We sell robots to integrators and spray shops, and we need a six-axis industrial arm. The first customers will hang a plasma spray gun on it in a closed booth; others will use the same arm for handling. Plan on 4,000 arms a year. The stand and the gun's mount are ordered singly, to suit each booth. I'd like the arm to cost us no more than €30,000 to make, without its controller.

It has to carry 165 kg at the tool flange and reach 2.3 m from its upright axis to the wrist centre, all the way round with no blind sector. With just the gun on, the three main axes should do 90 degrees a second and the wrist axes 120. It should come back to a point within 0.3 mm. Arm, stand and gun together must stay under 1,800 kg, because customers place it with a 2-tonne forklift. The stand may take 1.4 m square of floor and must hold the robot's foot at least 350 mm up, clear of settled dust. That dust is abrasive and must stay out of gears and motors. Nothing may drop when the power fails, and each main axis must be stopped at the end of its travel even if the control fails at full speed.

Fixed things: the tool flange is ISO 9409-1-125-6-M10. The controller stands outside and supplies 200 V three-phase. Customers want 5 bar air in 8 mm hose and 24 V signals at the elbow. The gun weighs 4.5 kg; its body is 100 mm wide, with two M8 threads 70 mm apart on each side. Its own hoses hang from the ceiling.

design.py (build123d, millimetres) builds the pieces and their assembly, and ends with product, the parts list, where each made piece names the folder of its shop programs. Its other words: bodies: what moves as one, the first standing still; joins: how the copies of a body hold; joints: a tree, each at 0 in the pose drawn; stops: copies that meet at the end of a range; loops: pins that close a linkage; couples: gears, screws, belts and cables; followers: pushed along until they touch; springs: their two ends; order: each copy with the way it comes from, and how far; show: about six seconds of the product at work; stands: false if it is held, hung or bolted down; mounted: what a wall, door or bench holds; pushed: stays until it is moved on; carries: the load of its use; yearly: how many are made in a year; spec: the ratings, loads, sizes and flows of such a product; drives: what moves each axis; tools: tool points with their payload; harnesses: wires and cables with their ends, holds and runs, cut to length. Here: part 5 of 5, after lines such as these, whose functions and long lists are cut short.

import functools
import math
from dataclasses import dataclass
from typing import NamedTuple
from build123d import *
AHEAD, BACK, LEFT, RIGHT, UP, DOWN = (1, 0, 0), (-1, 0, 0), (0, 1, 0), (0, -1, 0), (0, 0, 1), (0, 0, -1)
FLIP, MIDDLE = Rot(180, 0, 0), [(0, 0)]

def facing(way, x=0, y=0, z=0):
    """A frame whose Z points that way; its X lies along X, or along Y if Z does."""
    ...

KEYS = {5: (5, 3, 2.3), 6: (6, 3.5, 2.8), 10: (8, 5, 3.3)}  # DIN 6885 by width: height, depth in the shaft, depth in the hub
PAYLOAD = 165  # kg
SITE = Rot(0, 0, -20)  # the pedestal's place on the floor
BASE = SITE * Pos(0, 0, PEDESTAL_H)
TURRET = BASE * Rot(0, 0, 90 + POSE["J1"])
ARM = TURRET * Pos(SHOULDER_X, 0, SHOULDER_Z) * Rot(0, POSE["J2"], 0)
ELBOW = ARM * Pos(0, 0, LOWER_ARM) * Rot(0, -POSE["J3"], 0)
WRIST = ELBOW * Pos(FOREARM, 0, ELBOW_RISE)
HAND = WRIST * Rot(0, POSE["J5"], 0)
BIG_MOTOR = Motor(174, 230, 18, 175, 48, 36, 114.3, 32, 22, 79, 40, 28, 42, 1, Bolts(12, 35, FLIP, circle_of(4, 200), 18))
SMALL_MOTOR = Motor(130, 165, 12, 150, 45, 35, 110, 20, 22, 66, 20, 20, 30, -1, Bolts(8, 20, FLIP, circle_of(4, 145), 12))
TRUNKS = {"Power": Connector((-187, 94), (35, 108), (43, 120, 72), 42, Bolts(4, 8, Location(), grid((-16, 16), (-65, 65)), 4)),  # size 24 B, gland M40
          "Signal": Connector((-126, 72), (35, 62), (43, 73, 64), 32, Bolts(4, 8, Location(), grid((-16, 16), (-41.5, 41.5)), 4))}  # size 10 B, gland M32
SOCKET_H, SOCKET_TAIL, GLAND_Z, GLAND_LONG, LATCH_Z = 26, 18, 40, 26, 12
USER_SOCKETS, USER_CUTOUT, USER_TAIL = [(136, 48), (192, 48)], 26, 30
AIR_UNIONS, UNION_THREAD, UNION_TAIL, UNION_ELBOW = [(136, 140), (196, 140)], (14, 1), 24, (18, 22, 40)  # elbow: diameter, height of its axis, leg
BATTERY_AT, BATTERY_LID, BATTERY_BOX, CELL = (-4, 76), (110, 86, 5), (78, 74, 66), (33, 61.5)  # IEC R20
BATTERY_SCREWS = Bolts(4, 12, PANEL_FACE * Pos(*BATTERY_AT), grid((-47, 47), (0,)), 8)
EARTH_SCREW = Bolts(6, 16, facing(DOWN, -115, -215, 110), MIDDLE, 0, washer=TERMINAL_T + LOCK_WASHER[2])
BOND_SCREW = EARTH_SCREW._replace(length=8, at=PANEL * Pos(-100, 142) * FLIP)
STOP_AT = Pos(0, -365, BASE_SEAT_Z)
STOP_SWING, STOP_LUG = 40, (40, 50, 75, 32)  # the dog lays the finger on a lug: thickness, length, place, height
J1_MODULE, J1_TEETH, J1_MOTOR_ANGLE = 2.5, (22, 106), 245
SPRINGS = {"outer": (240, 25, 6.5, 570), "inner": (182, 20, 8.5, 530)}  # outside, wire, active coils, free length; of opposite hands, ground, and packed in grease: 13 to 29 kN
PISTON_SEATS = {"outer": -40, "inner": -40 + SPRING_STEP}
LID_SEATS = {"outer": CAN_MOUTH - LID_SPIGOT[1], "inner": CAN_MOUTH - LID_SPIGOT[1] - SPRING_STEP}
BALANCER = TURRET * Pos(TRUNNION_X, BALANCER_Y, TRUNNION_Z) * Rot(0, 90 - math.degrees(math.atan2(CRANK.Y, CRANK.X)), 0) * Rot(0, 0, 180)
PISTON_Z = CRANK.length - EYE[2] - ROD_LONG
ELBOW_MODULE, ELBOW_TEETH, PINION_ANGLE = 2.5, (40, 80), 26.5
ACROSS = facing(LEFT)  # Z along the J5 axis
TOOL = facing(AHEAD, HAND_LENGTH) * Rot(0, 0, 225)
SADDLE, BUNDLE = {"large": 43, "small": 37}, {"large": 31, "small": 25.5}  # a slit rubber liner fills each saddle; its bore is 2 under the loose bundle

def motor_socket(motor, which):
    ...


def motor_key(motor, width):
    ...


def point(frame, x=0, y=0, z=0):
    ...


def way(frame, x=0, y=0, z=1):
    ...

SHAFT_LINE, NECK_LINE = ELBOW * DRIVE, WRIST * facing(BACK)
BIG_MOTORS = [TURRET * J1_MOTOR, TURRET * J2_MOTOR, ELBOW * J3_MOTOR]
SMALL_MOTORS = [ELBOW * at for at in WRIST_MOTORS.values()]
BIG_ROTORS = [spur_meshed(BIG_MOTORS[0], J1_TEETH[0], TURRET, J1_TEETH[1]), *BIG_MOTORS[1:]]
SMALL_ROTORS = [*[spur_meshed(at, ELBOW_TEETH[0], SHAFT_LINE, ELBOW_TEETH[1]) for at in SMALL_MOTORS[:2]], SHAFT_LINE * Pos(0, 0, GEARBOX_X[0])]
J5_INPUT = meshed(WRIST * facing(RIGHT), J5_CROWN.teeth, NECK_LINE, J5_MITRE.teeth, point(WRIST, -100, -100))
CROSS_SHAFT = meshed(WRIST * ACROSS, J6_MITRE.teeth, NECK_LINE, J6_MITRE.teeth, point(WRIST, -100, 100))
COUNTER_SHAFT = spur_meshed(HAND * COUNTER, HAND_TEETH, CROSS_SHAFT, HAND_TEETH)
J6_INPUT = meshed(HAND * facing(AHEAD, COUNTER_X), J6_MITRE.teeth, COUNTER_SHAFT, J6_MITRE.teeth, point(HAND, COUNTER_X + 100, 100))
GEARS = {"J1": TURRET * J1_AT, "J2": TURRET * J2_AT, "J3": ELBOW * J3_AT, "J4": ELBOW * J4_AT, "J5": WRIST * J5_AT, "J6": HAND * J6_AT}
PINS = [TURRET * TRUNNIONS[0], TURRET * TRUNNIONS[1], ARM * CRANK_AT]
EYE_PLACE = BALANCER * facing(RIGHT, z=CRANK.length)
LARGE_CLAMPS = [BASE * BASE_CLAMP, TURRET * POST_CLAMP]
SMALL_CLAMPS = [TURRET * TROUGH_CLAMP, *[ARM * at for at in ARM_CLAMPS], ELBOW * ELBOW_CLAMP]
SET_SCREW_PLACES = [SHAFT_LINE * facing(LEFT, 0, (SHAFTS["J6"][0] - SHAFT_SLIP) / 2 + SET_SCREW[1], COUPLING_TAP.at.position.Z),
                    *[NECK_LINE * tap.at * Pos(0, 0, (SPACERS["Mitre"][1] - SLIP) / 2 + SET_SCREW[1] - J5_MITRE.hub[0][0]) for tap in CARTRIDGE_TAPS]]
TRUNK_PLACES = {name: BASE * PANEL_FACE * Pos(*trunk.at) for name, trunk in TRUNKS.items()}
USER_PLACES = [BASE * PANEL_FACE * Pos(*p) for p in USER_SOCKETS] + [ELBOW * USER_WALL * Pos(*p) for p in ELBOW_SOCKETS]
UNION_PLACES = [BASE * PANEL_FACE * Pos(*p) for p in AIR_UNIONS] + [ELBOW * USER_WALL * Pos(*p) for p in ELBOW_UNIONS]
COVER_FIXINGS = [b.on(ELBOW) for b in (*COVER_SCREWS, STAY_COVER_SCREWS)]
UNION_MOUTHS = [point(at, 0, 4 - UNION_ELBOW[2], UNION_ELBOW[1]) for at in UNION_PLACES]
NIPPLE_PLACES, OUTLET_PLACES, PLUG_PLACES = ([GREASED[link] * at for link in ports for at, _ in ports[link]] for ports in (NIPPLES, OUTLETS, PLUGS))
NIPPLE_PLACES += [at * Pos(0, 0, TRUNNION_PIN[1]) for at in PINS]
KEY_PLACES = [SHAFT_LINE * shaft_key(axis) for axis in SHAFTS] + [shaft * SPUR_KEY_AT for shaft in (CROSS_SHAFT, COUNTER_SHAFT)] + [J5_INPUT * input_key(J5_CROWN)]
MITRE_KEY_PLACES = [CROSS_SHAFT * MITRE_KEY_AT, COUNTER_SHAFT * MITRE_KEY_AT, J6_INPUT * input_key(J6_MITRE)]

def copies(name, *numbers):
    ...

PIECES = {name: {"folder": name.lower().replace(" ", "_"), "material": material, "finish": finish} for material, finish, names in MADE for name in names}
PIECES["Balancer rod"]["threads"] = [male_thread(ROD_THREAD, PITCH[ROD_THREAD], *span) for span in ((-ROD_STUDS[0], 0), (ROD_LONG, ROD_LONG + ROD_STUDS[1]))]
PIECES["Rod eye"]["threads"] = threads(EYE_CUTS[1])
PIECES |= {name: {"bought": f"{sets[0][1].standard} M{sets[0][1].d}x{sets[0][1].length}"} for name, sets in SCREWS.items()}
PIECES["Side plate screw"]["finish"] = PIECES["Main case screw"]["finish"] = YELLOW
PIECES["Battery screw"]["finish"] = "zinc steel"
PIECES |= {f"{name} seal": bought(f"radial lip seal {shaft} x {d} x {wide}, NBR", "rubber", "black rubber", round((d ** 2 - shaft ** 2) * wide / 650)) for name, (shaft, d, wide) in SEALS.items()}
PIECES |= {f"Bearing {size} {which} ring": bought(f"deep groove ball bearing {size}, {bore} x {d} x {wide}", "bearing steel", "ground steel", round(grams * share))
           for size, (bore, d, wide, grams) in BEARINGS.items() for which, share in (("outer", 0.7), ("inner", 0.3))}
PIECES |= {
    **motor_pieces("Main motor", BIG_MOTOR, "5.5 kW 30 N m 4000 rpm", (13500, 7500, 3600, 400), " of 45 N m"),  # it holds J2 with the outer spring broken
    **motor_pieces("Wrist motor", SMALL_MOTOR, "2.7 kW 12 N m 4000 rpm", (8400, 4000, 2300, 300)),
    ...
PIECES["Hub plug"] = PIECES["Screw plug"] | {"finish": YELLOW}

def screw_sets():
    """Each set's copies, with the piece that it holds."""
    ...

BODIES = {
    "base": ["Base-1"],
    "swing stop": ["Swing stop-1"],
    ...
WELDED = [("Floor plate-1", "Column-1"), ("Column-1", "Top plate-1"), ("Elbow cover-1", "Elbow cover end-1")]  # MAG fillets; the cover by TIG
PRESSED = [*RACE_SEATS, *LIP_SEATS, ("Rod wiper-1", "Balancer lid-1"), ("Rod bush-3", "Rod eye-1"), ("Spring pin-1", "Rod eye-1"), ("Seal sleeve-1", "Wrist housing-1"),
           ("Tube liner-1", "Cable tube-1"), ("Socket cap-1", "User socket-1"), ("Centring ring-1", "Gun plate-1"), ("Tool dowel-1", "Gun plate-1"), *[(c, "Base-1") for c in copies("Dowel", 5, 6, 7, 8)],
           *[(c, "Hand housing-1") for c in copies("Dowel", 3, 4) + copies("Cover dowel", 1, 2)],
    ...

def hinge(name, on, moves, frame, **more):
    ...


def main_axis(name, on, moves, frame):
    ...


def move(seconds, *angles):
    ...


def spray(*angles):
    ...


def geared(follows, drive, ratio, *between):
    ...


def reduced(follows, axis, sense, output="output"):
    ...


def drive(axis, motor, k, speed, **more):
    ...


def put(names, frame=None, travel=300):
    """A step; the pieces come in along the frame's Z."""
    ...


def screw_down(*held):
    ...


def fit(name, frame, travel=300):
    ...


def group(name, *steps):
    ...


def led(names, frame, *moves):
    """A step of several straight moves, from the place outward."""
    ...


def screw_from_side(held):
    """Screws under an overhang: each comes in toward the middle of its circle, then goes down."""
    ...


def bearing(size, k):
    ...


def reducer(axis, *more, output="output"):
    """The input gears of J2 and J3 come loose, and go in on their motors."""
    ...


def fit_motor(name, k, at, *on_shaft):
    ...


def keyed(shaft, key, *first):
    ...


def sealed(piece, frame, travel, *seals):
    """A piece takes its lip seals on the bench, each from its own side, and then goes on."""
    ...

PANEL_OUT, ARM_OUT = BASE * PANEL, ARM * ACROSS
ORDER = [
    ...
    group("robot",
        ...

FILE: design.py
          put("@balancer", BALANCER * FLIP, 900), *fit("Trunnion pin-2", PINS[1], 500), *fit("Crank pin-1", ARM_OUT), put(copies("Dowel", 1, 2), ARM_OUT),
          *fit("Side plate-1", ARM_OUT), *fit("Trunnion pin-1", ARM_OUT), *[put(f"Grease nipple-{k}", NIPPLE_PLACES[k - 1], 500) for k in (8, 9, 10)],
          # The elbow with its gearbox, the drive shafts and the forearm
          group("elbow", put("Elbow housing-1"), reducer("J3", put("Hub O-ring-2", ARM_OUT)), put("@J3 reducer", ARM_OUT), *screw_down("J3 reducer case-1"),
                *fit("Grease nipple-3", NIPPLE_PLACES[2], 400), *fit("Grease nipple-4", NIPPLE_PLACES[3]), *fit_motor("Main motor", 3, BIG_MOTORS[2], "J3 reducer input-1"),
                put(copies("Buffer", 1, 2), ARM_OUT), *screw_down("Buffer-1", "Buffer-2"), put("Grommet-1", ARM_OUT), *fit("Elbow bracket-1", ARM_OUT),
                *fit_motor("Wrist motor", 3, SMALL_MOTORS[2]),
                group("J6 shaft", put("J6 coupling-1"), put(bearing("6807", 1), SHAFT_LINE), keyed("J6 drive shaft-1", 3), put("@J6 drive shaft-1", SHAFT_LINE), put("Set screw-1", SET_SCREW_PLACES[0], 40)),
                put("@J6 shaft", SHAFT_LINE), *sealed("J5 wheel-1", SHAFT_LINE, 1100, ("Coupling", NECK_LINE)), put(bearing("6811", 1), SHAFT_LINE, 1100),
                keyed("J5 drive tube-1", 2, put("Needle bearing-1", SHAFT_LINE)),
                put("@J5 drive tube-1", SHAFT_LINE, 1100), *sealed("J4 wheel-1", SHAFT_LINE, 1100, ("J5 wheel", NECK_LINE)), put(bearing("6816", 1), SHAFT_LINE, 1100),
                keyed("J4 drive tube-1", 1), put("@J4 drive tube-1", SHAFT_LINE, 1100), put("Forearm O-ring-1", SHAFT_LINE, 1100),
                *sealed("Forearm-1", SHAFT_LINE, 1100, ("J4 wheel", NECK_LINE), ("J4 input", SHAFT_LINE)), *screw_from_side("Forearm-1"),
                *fit_motor("Wrist motor", 1, SMALL_MOTORS[0], "Elbow pinion-1", "Pinion washer-2"), *fit_motor("Wrist motor", 2, SMALL_MOTORS[1], "Elbow pinion-2", "Pinion washer-3"),
                *fit("Cover stay-1", ARM_OUT * FLIP, 450), *fit("User socket-3", SHAFT_LINE, 1100), *fit("User socket-4", SHAFT_LINE, 60), put(copies("Air union", 3, 4), SHAFT_LINE, 1100)),
          put("@elbow", ARM_OUT * FLIP, 900), *screw_down("J3 reducer output-1"),
          # The wrist, built on a bench. Liquid gasket closes the gear cover, as it does the keyway of the coupling; it is not drawn
          group("wrist", put("Wrist housing-1"), put("Seal sleeve-1", ARM_OUT), put("Screw plug-2", PLUG_PLACES[1]), put("Shaft shim-1", ARM_OUT),
                put(bearing("6811", 2), NECK_LINE), put("Neck spacer-1", NECK_LINE), put(bearing("6811", 3), NECK_LINE),
                group("mitres", put("J5 driving mitre gear-1"), put("Neck shim-1", NECK_LINE), put("Mitre seal-1", SHAFT_LINE),
                      group("cartridge", put("J6 driving mitre gear-1"),
                            *[put(names, NECK_LINE) for names in ("Cartridge shim-1", bearing("6905", 1), "Mitre spacer-1", bearing("6905", 2), "Cartridge shim-2", "J6 bearing nut-1")]),
                      put("@cartridge", SHAFT_LINE), *[put(f"Set screw-{k}", SET_SCREW_PLACES[k - 1], 40) for k in (2, 3)]),
                led(["@mitres"], WRIST, (72, 0, 0), (0, -700, 0)), put("Thrust washer-1", NECK_LINE), put("J5 bearing nut-1", NECK_LINE),
                put("Neck O-ring-1", NECK_LINE), *sealed("Neck sleeve-1", NECK_LINE, 300, ("Neck", SHAFT_LINE)), put("Sleeve shim-1", NECK_LINE),
                reducer("J4", put("Carrier O-ring-1", SHAFT_LINE)), put("@J4 reducer", NECK_LINE), *screw_down("J4 reducer output-1"),
                led(["J6 mitre gear-1"], WRIST, (14, 0, 0), (0, -700, 0)),
                group("cross shaft", put("Wrist shaft-1"), put(bearing("6004", 1), ARM_OUT * FLIP), put(["Key-4", "Mitre key-1"], KEY_PLACES[3])), put("@cross shaft", ARM_OUT),
                reducer("J5", put("Crown shim-1", ARM_OUT), led(["Key-6"], KEY_PLACES[5], (0, 0, 5), (60, 0, 0)), put("J5 driven mitre gear-1", ARM_OUT)),
                put("@J5 reducer", GEARS["J5"]), *screw_down("J5 reducer case-1"),
                group("hand", put("Hand housing-1"), put(bearing("6011", 1), GEARS["J5"]), put("J5 pivot seal-1", GEARS["J5"]), put(copies("Dowel", 3, 4), GEARS["J5"]),
                      put(copies("Cover dowel", 1, 2), ARM_OUT), put("Screw plug-3", PLUG_PLACES[2]), put("Shaft shim-2", ARM_OUT), led(["J6 mitre gear-2"], HAND, (0, -6, 0), (200, 0, 0)),
                      group("counter shaft", put("Wrist shaft-2"), put(bearing("6004", 2), ARM_OUT * FLIP), put(["Key-5", "Mitre key-2"], KEY_PLACES[4])), put("@counter shaft", ARM_OUT),
                      reducer("J6", put("Mitre shim-1", J6_INPUT * FLIP), led(["Mitre key-3"], MITRE_KEY_PLACES[2], (0, 0, 5), (60, 0, 0)), put("J6 mitre gear-3", J6_INPUT * FLIP)),
                      put("@J6 reducer", GEARS["J6"]), *screw_down("J6 reducer case-1")),
                put("@hand", ARM_OUT, 900), *fit("Hand cheek-1", GEARS["J5"]), put("Wrist spur gear-1", ARM_OUT), put("Wrist spur gear-2", ARM_OUT),
                put(bearing("6004", 3), ARM_OUT), put(bearing("6004", 4), ARM_OUT), put(copies("Shaft shim", 3, 4), ARM_OUT), *fit("Gear cover-1", ARM_OUT), put("Grease nipple-5", ARM_OUT)),
          put("@wrist", SHAFT_LINE), *screw_from_side("J4 reducer case-1"), put("Grease nipple-6", NIPPLE_PLACES[5]), put("Screw plug-1", PLUG_PLACES[0]), *fit("Tool flange-1", GEARS["J6"], 200),
          # The harness goes in here; then its liners and clamps, the panel and the covers
          *[put(f"Large clamp liner-{k}", at, 50) for k, at in enumerate(LARGE_CLAMPS, 1)], led(["Small clamp liner-1"], TURRET, (0, 0, 45), (700, 0, 0)),
          *[put(f"Small clamp liner-{k}", at, 40) for k, at in enumerate(SMALL_CLAMPS[1:], 2)], *[step for k, at in enumerate(LARGE_CLAMPS, 1) for step in fit(f"Large cable clamp-{k}", at, 50)],
          led(["Small cable clamp-1"], TURRET, (0, 0, 45), (700, 0, 0)), *[led([c], TURRET, (0, 0, 50), (700, 0, 0)) for holds, _, names in screw_sets() if holds == "Small cable clamp-1" for c in names],
          *[step for k, at in enumerate(SMALL_CLAMPS[1:], 2) for step in fit(f"Small cable clamp-{k}", at, 40)],
          put(copies("Lock nut", 1, 2), SMALL_CLAMPS[3] * FLIP, 30), put("Lock washer-1", BASE * FLIP), *screw_down("Earth wire"), put(copies("Dowel", 5, 6), BASE * FLIP),
          group("panel", put("Connector panel-1"), put(copies("Standoff", 1, 2, 3, 4), PANEL_OUT), *fit("Backup board-1", PANEL_OUT * FLIP),
                put("Lock washer-2", PANEL_OUT * FLIP), *screw_down("Bonding lead"),
                *[step for name in ("Power socket-1", "Signal socket-1", *copies("User socket", 1, 2)) for step in fit(name, PANEL_OUT)], put(copies("Air union", 1, 2), PANEL_OUT),
                put(copies("Union nut", 1, 2), PANEL_OUT * FLIP), put("Battery box-1", PANEL_OUT), put(copies("Cell", 1, 2, 3, 4), PANEL_OUT), *fit("Battery lid-1", PANEL_OUT)),
          put("@panel", PANEL_OUT), *screw_down("Connector panel-1"), *fit("Cable plate-1", ARM_OUT), *fit("Cable guard-1", ARM_OUT),
          *fit("J1 motor hood-1", BASE, 400), *fit("J2 motor hood-1", ARM_OUT * FLIP, 500),
          put("Cover strip-1") | {"in_place": "wound"}, group("elbow cover", put("Elbow cover-1"), put("Elbow cover end-1", ARM_OUT * FLIP)), put("@elbow cover", ARM_OUT * FLIP, 800),
          *[put(copies("Cover washer", 2 * k + 1, 2 * k + 2), b.at, 20) for k, b in enumerate(COVER_FIXINGS)], *screw_down("Elbow cover-1")),
    put("@robot", BASE), *screw_from_side("Base-1"), put(["Power plug-1", "Signal plug-1", "Socket cap-1"], PANEL_OUT),
    group("gun plate", put("Gun plate-1"), put(["Centring ring-1", "Tool dowel-1"], GEARS["J6"] * FLIP)), put("@gun plate", GEARS["J6"], 200), *screw_down("Gun plate-1"),
    put("Gun cradle-2", GEARS["J6"], 200), *fit("Gun cradle-1", GEARS["J6"], 200), *fit("Spray gun-1", GEARS["J6"], 250),
]


# ---- Wiring. The cabinet, which is left out, holds every source and driver but the cells:
#   200 V three-phase from six servo amplifiers, by the power trunk and fine-stranded leads, which lie loose in sleeves and so bear the twist of J1; AMPS flow at rated torque, with 20% lost in the gears
#   90 V from the brake relays, 0.4 A a brake, on two more leads; the stop buttons cut both rails, and the springs brake
#   5 V from the axis card, 0.3 A an encoder, with a serial pair to its input, by the signal trunk and the encoder cables, all in screened twisted pairs
#   6 V from four cells in the base, under 1 mA an encoder, through the backup board; the cells are changed with the controller on
#   24 V from the I/O board, 1 A, and air at 5 bar, from the base's panel to the elbow, for the tool
#   Earth by the power trunk to the panel, and by a splice to the base and each motor; the cabinet's breakers protect all rails but the cells', which have a fuse on the board
# The gun's own hoses hang from the booth, and are left out
MOTORS = {**{k: (f"Main motor stator-{k}", BIG_MOTOR, at) for k, at in enumerate(BIG_MOTORS, 1)},
          **{k + 3: (f"Wrist motor stator-{k}", SMALL_MOTOR, at) for k, at in enumerate(SMALL_MOTORS, 1)}}
POWER_LEADS = {BIG_MOTOR: ("M40 6", 10), SMALL_MOTOR: ("M17 6", 2.5)}  # plug, mm2
AMPS = {1: 28, 2: 35, 3: 33, 4: 13, 5: 13, 6: 9}
CONTACTS = {"Power": {"amps": 40, "mm2": 10}, "Signal": {"amps": 10}}  # the largest of each insert
USER_CORES = ["red", "black", "white", "brown", "green", "yellow", "grey", "pink", "blue", "violet", "orange", "turquoise"]


def end(on, by, frame, at=(0, 0, 0), out=UP, **more):
    return {"on": on, "by": by, "at": point(frame, *at), "out": way(frame, *out), **more}


def clamped(size, k):
    at = (LARGE_CLAMPS if size == "large" else SMALL_CLAMPS)[k - 1]
    return {"by": f"{size.title()} clamp liner-{k}", "at": point(at, z=SADDLE[size] / 2), "along": way(at, *LEFT)}


def breakout(frame, at, along):
    return {"at": point(frame, *at), "along": way(frame, *along)}


def run(start, length, frame, points, finish, cover=None):
    via = [start, length, *[point(frame, *p) for p in points], finish]
    return {"via": via, "cover": cover} if cover else via


def motor_leads(k):
    size = POWER_LEADS[MOTORS[k][1]][1]
    leads = [*[(f"J{k}{phase}", size, colour, AMPS[k]) for phase, colour in zip("UVW", ("red", "white", "black"))], (f"J{k}BKP", 0.5, "brown", 0.4), (f"J{k}BKM", 0.5, "blue", 0.4)]
    return [*[[net, f"power.{5 * k - 5 + pin}", f"power{k}.{pin}", f"{mm2} mm2 PTFE flex 600 V {colour}", amps] for pin, (net, mm2, colour, amps) in enumerate(leads, 1)],
            ["PE", "star.1", f"power{k}.6", f"{size} mm2 PTFE flex 600 V green-yellow", 0]]


def encoder_cores(k):
    return [(f"PRQ{k}", "white", 0.02), (f"XPRQ{k}", "brown", 0.02), ("+5V", "red", 0.3), ("0V", "black", 0.3), ("+6V", "orange", 0.001)]


def cable(kind, d, start, finish, cores, first=0):
    """first: the pins of the start that other cables have taken."""
    return {"kind": kind, "d": d, "from": start, "to": finish, "cores": [[net, str(first + pin), str(pin), colour, amps] for pin, (net, colour, amps) in enumerate(cores, 1)]}


ARM_HARNESS = {
    "name": "Arm", "after": "Tool flange-1",
    "ends": {**{name.lower(): end("Connector panel-1", "heavy-duty", at, (0, 0, -SOCKET_TAIL), DOWN, drawn=f"{name} socket-1", keyed="size", **CONTACTS[name]) for name, at in TRUNK_PLACES.items()},
             **{f"user{k}": end(f"User socket-{k}", "solder", at, (0, 0, -USER_TAIL), DOWN, pitch=1.8) for k, at in enumerate(USER_PLACES, 1)},
             **{f"air{k}": end(f"Air union-{k}", "fitting", at, (0, 0, -UNION_TAIL), DOWN) for k, at in enumerate(UNION_PLACES, 1)},
             **{f"{which}{k}": end(on, plug, at, motor_socket(motor, which), (0, 0, motor.plugs), keyed="label and lead length")
                for k, (on, motor, at) in MOTORS.items() for which, plug in (("power", POWER_LEADS[motor][0]), ("encoder", "M12 5"))},
             "earth": end("Base-1", "ring M6", BASE * EARTH_SCREW.at, out=LEFT, row=way(BASE * EARTH_SCREW.at)), "star": {"by": "splice", **breakout(BASE, (-68, -295, 112), BACK)},
             "bond": end("Connector panel-1", "ring M6", BASE * BOND_SCREW.at, out=BACK, row=way(BASE * BOND_SCREW.at)),
             "backup": {"board": "Backup board-1", "ref": "J2"}, "splice": {"by": "splice", "pitch": 6, **breakout(BASE, (48, -325, 84), (-0.6, 0.7, -0.4))}},
    "holds": {"panel": breakout(BASE, (0, -225, 58), LEFT), "base": clamped("large", 1), "post": clamped("large", 2), "deck": breakout(TURRET, (108, -127, 525), DOWN),
              "trough": clamped("small", 1), "arm foot": clamped("small", 2), "arm head": clamped("small", 3), "bracket": clamped("small", 4),
              "elbow": breakout(ELBOW, (177, 135, 159), RIGHT), "wrist motors": breakout(ELBOW, (-50, 75, 215), (-1, -1, 0)), "tool": breakout(ELBOW, (162, -10, 110), (0, -1, -0.7))},
    "runs": [run("power", 295, BASE, [(-165, -350, 98), (-90, -318, 80), (-25, -285, 62)], "panel", "ties"), run("signal", 245, BASE, [(-110, -350, 55), (-40, -300, 42)], "panel", "ties"),
             run("user1", 235, BASE, [(115, -345, 48), (35, -295, 52)], "panel"), run("user2", 280, BASE, [(165, -350, 38), (45, -290, 38)], "panel"),
             run("air1", 260, BASE, [(115, -345, 126), (30, -295, 75)], "panel"), run("air2", 295, BASE, [(170, -350, 133), (50, -285, 85)], "panel"),
             run("power", 145, BASE, [(-185, -370, 125), (-150, -395, 142)], "bond"), run("panel", 140, BASE, [(-8, -275, 80)], "star"), run("star", 105, BASE, [(-108, -280, 110)], "earth"),
             run("backup", 90, BASE, [(72, -360, 102)], "splice"), run("splice", 125, BASE, [(15, -280, 66)], "panel"), run("panel", 40, BASE, [], "base"),
             {"via": ["base", 1160, point(BASE, 0, -55, 62), *[point(TURRET, *p) for p in ((0, 0, 130), (0, 0, 400), (0, 0, 730), (54, -63, 810), (108, -127, 730))], "post"], "cover": "sleeve"},
             run("post", 155, TURRET, [], "deck", "sleeve"),
             run("deck", 225, TURRET, [(100, -128, 445), (58, -175, 422)], "power1", "sleeve"), run("deck", 340, TURRET, [(122, -100, 455), (150, -125, 420), (135, -175, 440), (85, -170, 460)], "encoder1"),
             run("deck", 415, TURRET, [(108, -150, 450), (150, -195, 435), (230, -155, 480), (290, -132, 540)], "power2", "sleeve"),
             run("deck", 420, TURRET, [(108, -160, 465), (160, -205, 455), (270, -190, 490), (330, -180, 545)], "encoder2"),
             run("deck", 495, TURRET, [(106, -76, 420), (92, 40, 402), (62, 150, 408), (72, 225, 418)], "trough", "grey sleeve"),
             run("trough", 780, TURRET, [(220, 305, 435), (311, 350, 455), (405, 365, 505), (450, 370, 612), (405, 374, 770)], "arm foot", "grey sleeve"),
             run("arm foot", 595, ARM, [], "arm head", "grey sleeve"),
             run("arm head", 650, ARM, [(42, 400, 895), (60, 480, 915), (125, 560, 935), (195, 560, 1040), (230, 490, 1145)], "bracket", "grey sleeve"),
             run("bracket", 255, ELBOW, [], "elbow", "grey sleeve"),
             run("elbow", 270, ELBOW, [(158, 72, 146), (125, 50, 100), (115, 45, 30)], "power3", "ties"), run("elbow", 255, ELBOW, [(160, 55, 145), (125, 10, 80)], "encoder3"),
             run("elbow", 275, ELBOW, [(135, 88, 180), (40, 92, 205)], "wrist motors", "ties"), run("elbow", 165, ELBOW, [(170, 60, 146)], "tool"),
             run("wrist motors", 220, ELBOW, [(-95, 5, 190), (-70, -44, 162)], "power4", "ties"), run("wrist motors", 235, ELBOW, [(-90, 10, 165), (-60, -42, 132)], "encoder4"),
             run("wrist motors", 320, ELBOW, [(-88, -30, 250), (-72, -112, 325), (-50, -134, 366)], "power5", "ties"),
             run("wrist motors", 300, ELBOW, [(-85, -20, 265), (-68, -85, 330), (-42, -104, 370)], "encoder5"),
             run("wrist motors", 205, ELBOW, [(-92, 20, 255), (-62, 0, 304)], "power6", "ties"), run("wrist motors", 180, ELBOW, [(-82, 40, 260), (-52, 30, 305)], "encoder6"),
             run("tool", 210, ELBOW, [(160, -100, 56), (178, -142, 33)], "user3"), run("tool", 150, ELBOW, [(166, -65, 56)], "user4"),
             run("tool", 255, ELBOW, [(160, -90, 25), (180, -142, -28)], "air3"), run("tool", 220, ELBOW, [(160, -60, 30), (180, -86, -26)], "air4")],
    "cables": [*[cable("3x2x0.5 screened twisted pair robot cable", 6, "signal", f"encoder{k}", encoder_cores(k), 5 * k - 5) for k in MOTORS],
               *[cable("12x0.14 robot cable", 5.8, f"user{k}", f"user{k + 2}", [(f"AS{k}_{pin}", colour, 1) for pin, colour in enumerate(USER_CORES, 1)]) for k in (1, 2)],
               *[{"kind": "PU hose 8x5", "d": 8, "from": f"air{k}", "to": f"air{k + 2}"} for k in (1, 2)]],
    "wires": [*[lead for k in MOTORS for lead in motor_leads(k)], ["PE", "power.32", "bond.1", "2.5 mm2 flex green-yellow", 0],
              *[["PE", start, "star.1", "10 mm2 PTFE flex 600 V green-yellow", 0] for start in ("power.31", "earth.1")],
              ["+6V", "backup.1", "splice.1", "AWG22 orange", 0.01], *[["+6V", "splice.1", f"signal.{5 * k}", "AWG26 orange", 0.001] for k in MOTORS],
              ["0V", "backup.3", "splice.2", "AWG22 black", 0.01], *[["0V", "splice.2", f"signal.{5 * k - 1}", "AWG26 black", 0.001] for k in MOTORS]]}
BATTERY_HARNESS = {
    "name": "Battery", "after": "Battery lid-1",
    "ends": {"cells": end("Battery box-1", "lead", BASE * BATTERY_SCREWS.at, (BATTERY_BOX[0] / 2, 0, -52), AHEAD), "board": {"board": "Backup board-1", "ref": "J1"}},
    "runs": [["cells", 60, "board"]],
    "wires": [["VBAT", "cells.1", "board.1", "AWG22 red", 0.01], ["0V", "cells.2", "board.2", "AWG22 black", 0.01]]}
TRUNK_HARNESS = {  # from the cabinet; it curls round the column
    "name": "Trunk",
    "ends": {**{name.lower(): end(f"{name} socket-1", "heavy-duty", at, (0, -TRUNKS[name].hood[1] / 2 - GLAND_LONG, SOCKET_H + GLAND_Z), RIGHT, drawn=f"{name} plug-1", keyed="size", **CONTACTS[name])
                for name, at in TRUNK_PLACES.items()},
             "cabinet": {"by": "open", "at": point(SITE, 120, 330, 45), "out": way(SITE, 1, -1, 0)}},
    "holds": {"join": breakout(SITE, (-165, -485, 290), DOWN)},
    "runs": [["power", 160, "join"], ["signal", 166, "join"],
             run("join", 1540, SITE, [(-170, -485, 153), (-100, -496, 50), (10, -518, 45), (140, -495, 45), (273, -452, 45), (370, -371, 45), (413, -246, 45),
                                         (387, -56, 45), (310, 90, 45), (221, 218, 45)], "cabinet", "sleeve")],
    "cables": [{"kind": "10x10+9x4+12x0.5 screened PTFE robot cable", "d": 30, "from": "power", "to": "cabinet", "amps": max(AMPS.values())},
               {"kind": "12x2x1 screened twisted pair robot cable", "d": 20, "from": "signal", "to": "cabinet", "amps": 0.3}]}

product = {
    "name": "Six-axis industrial robot arm, 165 kg",
    "yearly": 4000,  # of the robot; pedestal and gun bracket are made singly for each booth
    "pieces": PIECES,
    "bodies": BODIES,
    "joins": [*[[*pair, "weld"] for pair in WELDED], *[[*pair, "press"] for pair in PRESSED], *[[f"{name} plug-1", f"{name} socket-1", "snap"] for name in TRUNKS],
              ["Cover strip-1", "Elbow housing-1", "glue"],
              *[[f"{size} cable clamp-{k + 1}", f"{size} clamp liner-{k + 1}", "clamp"] for size, places in (("Large", LARGE_CLAMPS), ("Small", SMALL_CLAMPS)) for k in range(len(places))]],
    "joints": [
        main_axis("J1", "base", "turret", TURRET), main_axis("J2", "turret", "lower arm", ARM * ACROSS), main_axis("J3", "lower arm", "forearm", ELBOW * facing(RIGHT)),
        main_axis("J4", "forearm", "wrist", WRIST * facing(AHEAD)), main_axis("J5", "wrist", "hand", WRIST * ACROSS), main_axis("J6", "hand", "flange", HAND * TOOL),
        hinge("balancer swing", "turret", "balancer", BALANCER * ACROSS, range=[-28, 16]),
        {**hinge("balancer stroke", "balancer", "balancer rod", BALANCER, range=[-10, 170]), "type": "slide"},
        hinge("swing stop", "base", "swing stop", BASE * STOP_AT, range=[-STOP_SWING, STOP_SWING]),
        hinge("J1 gear", "turret", "J1 gear", TURRET), hinge("J1 rotor", "turret", "J1 rotor", BIG_ROTORS[0] * FLIP),
        hinge("J2 rotor", "turret", "J2 rotor", BIG_ROTORS[1]), hinge("J3 rotor", "forearm", "J3 rotor", BIG_ROTORS[2]),
        hinge("J4 shaft", "forearm", "J4 shaft", SHAFT_LINE), hinge("J4 rotor", "forearm", "J4 rotor", SMALL_ROTORS[0]),
        hinge("J5 input", "wrist", "J5 input", J5_INPUT), hinge("J5 shaft", "wrist", "J5 shaft", SHAFT_LINE),
        hinge("J5 wheel", "forearm", "J5 wheel", SHAFT_LINE), hinge("J5 rotor", "forearm", "J5 rotor", SMALL_ROTORS[1]),
        hinge("J6 input", "hand", "J6 input", J6_INPUT), hinge("counter shaft", "hand", "counter shaft", COUNTER_SHAFT),
        hinge("cross gear", "hand", "cross gear", CROSS_SHAFT), hinge("cross shaft", "wrist", "cross shaft", CROSS_SHAFT),
        hinge("J6 shaft", "wrist", "J6 shaft", SHAFT_LINE), hinge("J6 rotor", "forearm", "J6 rotor", SMALL_ROTORS[2])],
    # The wrist is a differential: keys carry the drive of J5 past J4, and that of J6 past J5 and J4, so that those turns add to the motors'.
    "loops": [{"between": ["balancer rod", "lower arm"], "at": point(EYE_PLACE), "axis": way(ARM_OUT)},
              {"between": ["J5 wheel", "J5 shaft"], "at": point(KEY_PLACES[1], z=KEYS[6][1]), "axis": way(SHAFT_LINE)},
              {"between": ["cross gear", "cross shaft"], "at": point(KEY_PLACES[3], z=KEYS[6][1]), "axis": way(CROSS_SHAFT)},
              {"between": ["J6 rotor", "J6 shaft"], "at": point(SMALL_ROTORS[2] * motor_key(SMALL_MOTOR, 6), z=KEYS[6][1]), "axis": way(SHAFT_LINE)}],
    "couples": [
        reduced("J1 gear", "J1", -1, "carrier"), geared("J1 rotor", "J1 gear", -J1_TEETH[1] / J1_TEETH[0], "J1 pinion-1", "Centre gear-1"),
        reduced("J2 rotor", "J2", 1), reduced("J3 rotor", "J3", 1),
        reduced("J4 shaft", "J4", 1), geared("J4 rotor", "J4 shaft", -ELBOW_TEETH[1] / ELBOW_TEETH[0], "Elbow pinion-1", "J4 wheel-1"),
        reduced("J5 input", "J5", -1), geared("J5 shaft", "J5 input", 1, "J5 driving mitre gear-1", "J5 driven mitre gear-1"),
        geared("J5 rotor", "J5 wheel", -ELBOW_TEETH[1] / ELBOW_TEETH[0], "Elbow pinion-2", "J5 wheel-1"),
        reduced("J6 input", "J6", 1), geared("counter shaft", "J6 input", -1, "J6 mitre gear-2", "J6 mitre gear-3"),
        geared("cross gear", "counter shaft", -1, "Wrist spur gear-1", "Wrist spur gear-2"), geared("J6 shaft", "cross shaft", 1, "J6 driving mitre gear-1", "J6 mitre gear-1")],
    "followers": [{"joint": "swing stop", "between": ["Swing stop-1", "Stop dog-1"], "pushed": True}],
    "stops": [{"joint": "swing stop", "at": side * STOP_SWING, "between": ["Swing stop-1", "Base-1"]} for side in (1, -1)],
    "springs": [{"copy": f"{which.title()} spring-1", "from": ["balancer", point(BALANCER, z=LID_SEATS[which])], "to": ["balancer rod", point(BALANCER, z=PISTON_Z + PISTON_SEATS[which])]}
                for which in SPRINGS],
    # An axis gives its rated torque to half its top speed, and the motor's rated power beyond. The J6 motor turns with J4 as well as with J5
    "drives": [drive("J1", "Main motor", 1, 110), drive("J2", "Main motor", 2, 110), drive("J3", "Main motor", 3, 110),
               drive("J4", "Wrist motor", 1, 150), drive("J5", "Wrist motor", 2, 150, **{"with": "J4"}), drive("J6", "Wrist motor", 3, 220, **{"with": "J5"})],
    "tools": [{"on": "Tool flange-1", "at": point(HAND * TOOL), "payload_kg": PAYLOAD}],
    "harnesses": [ARM_HARNESS, BATTERY_HARNESS, TRUNK_HARNESS],
    "order": ORDER,
    "show": [move(1, 0, -36, 10, 0, -10, 0), move(1.3, -26, 28, 25, 28, -97, -21), spray(-45, 23, 16, 0, -97, 0), spray(-64, 28, 25, -28, -97, 21),
             move(0.4, -64, 34, 24, -25, -102, 17), spray(-45, 29, 16, 0, -103, 0), spray(-26, 34, 24, 25, -102, -17), move(1.3, 0, 0, 0, 0, 0, 0)],
    "carries": [{"on": ["Tool flange-1"], "newtons": round(9.81 * PAYLOAD)}],
    "stands": False,
    "mounted": ["Floor plate-1", *copies("Anchor bolt", *range(1, 9))],
    "spec": {"grams": 1480000, "volts": 200,
             "flows": [{"of": "air", "bar": 5, "in": UNION_MOUTHS[k], "out": UNION_MOUTHS[k + 2], "bore": 4} for k in (0, 1)]},
}
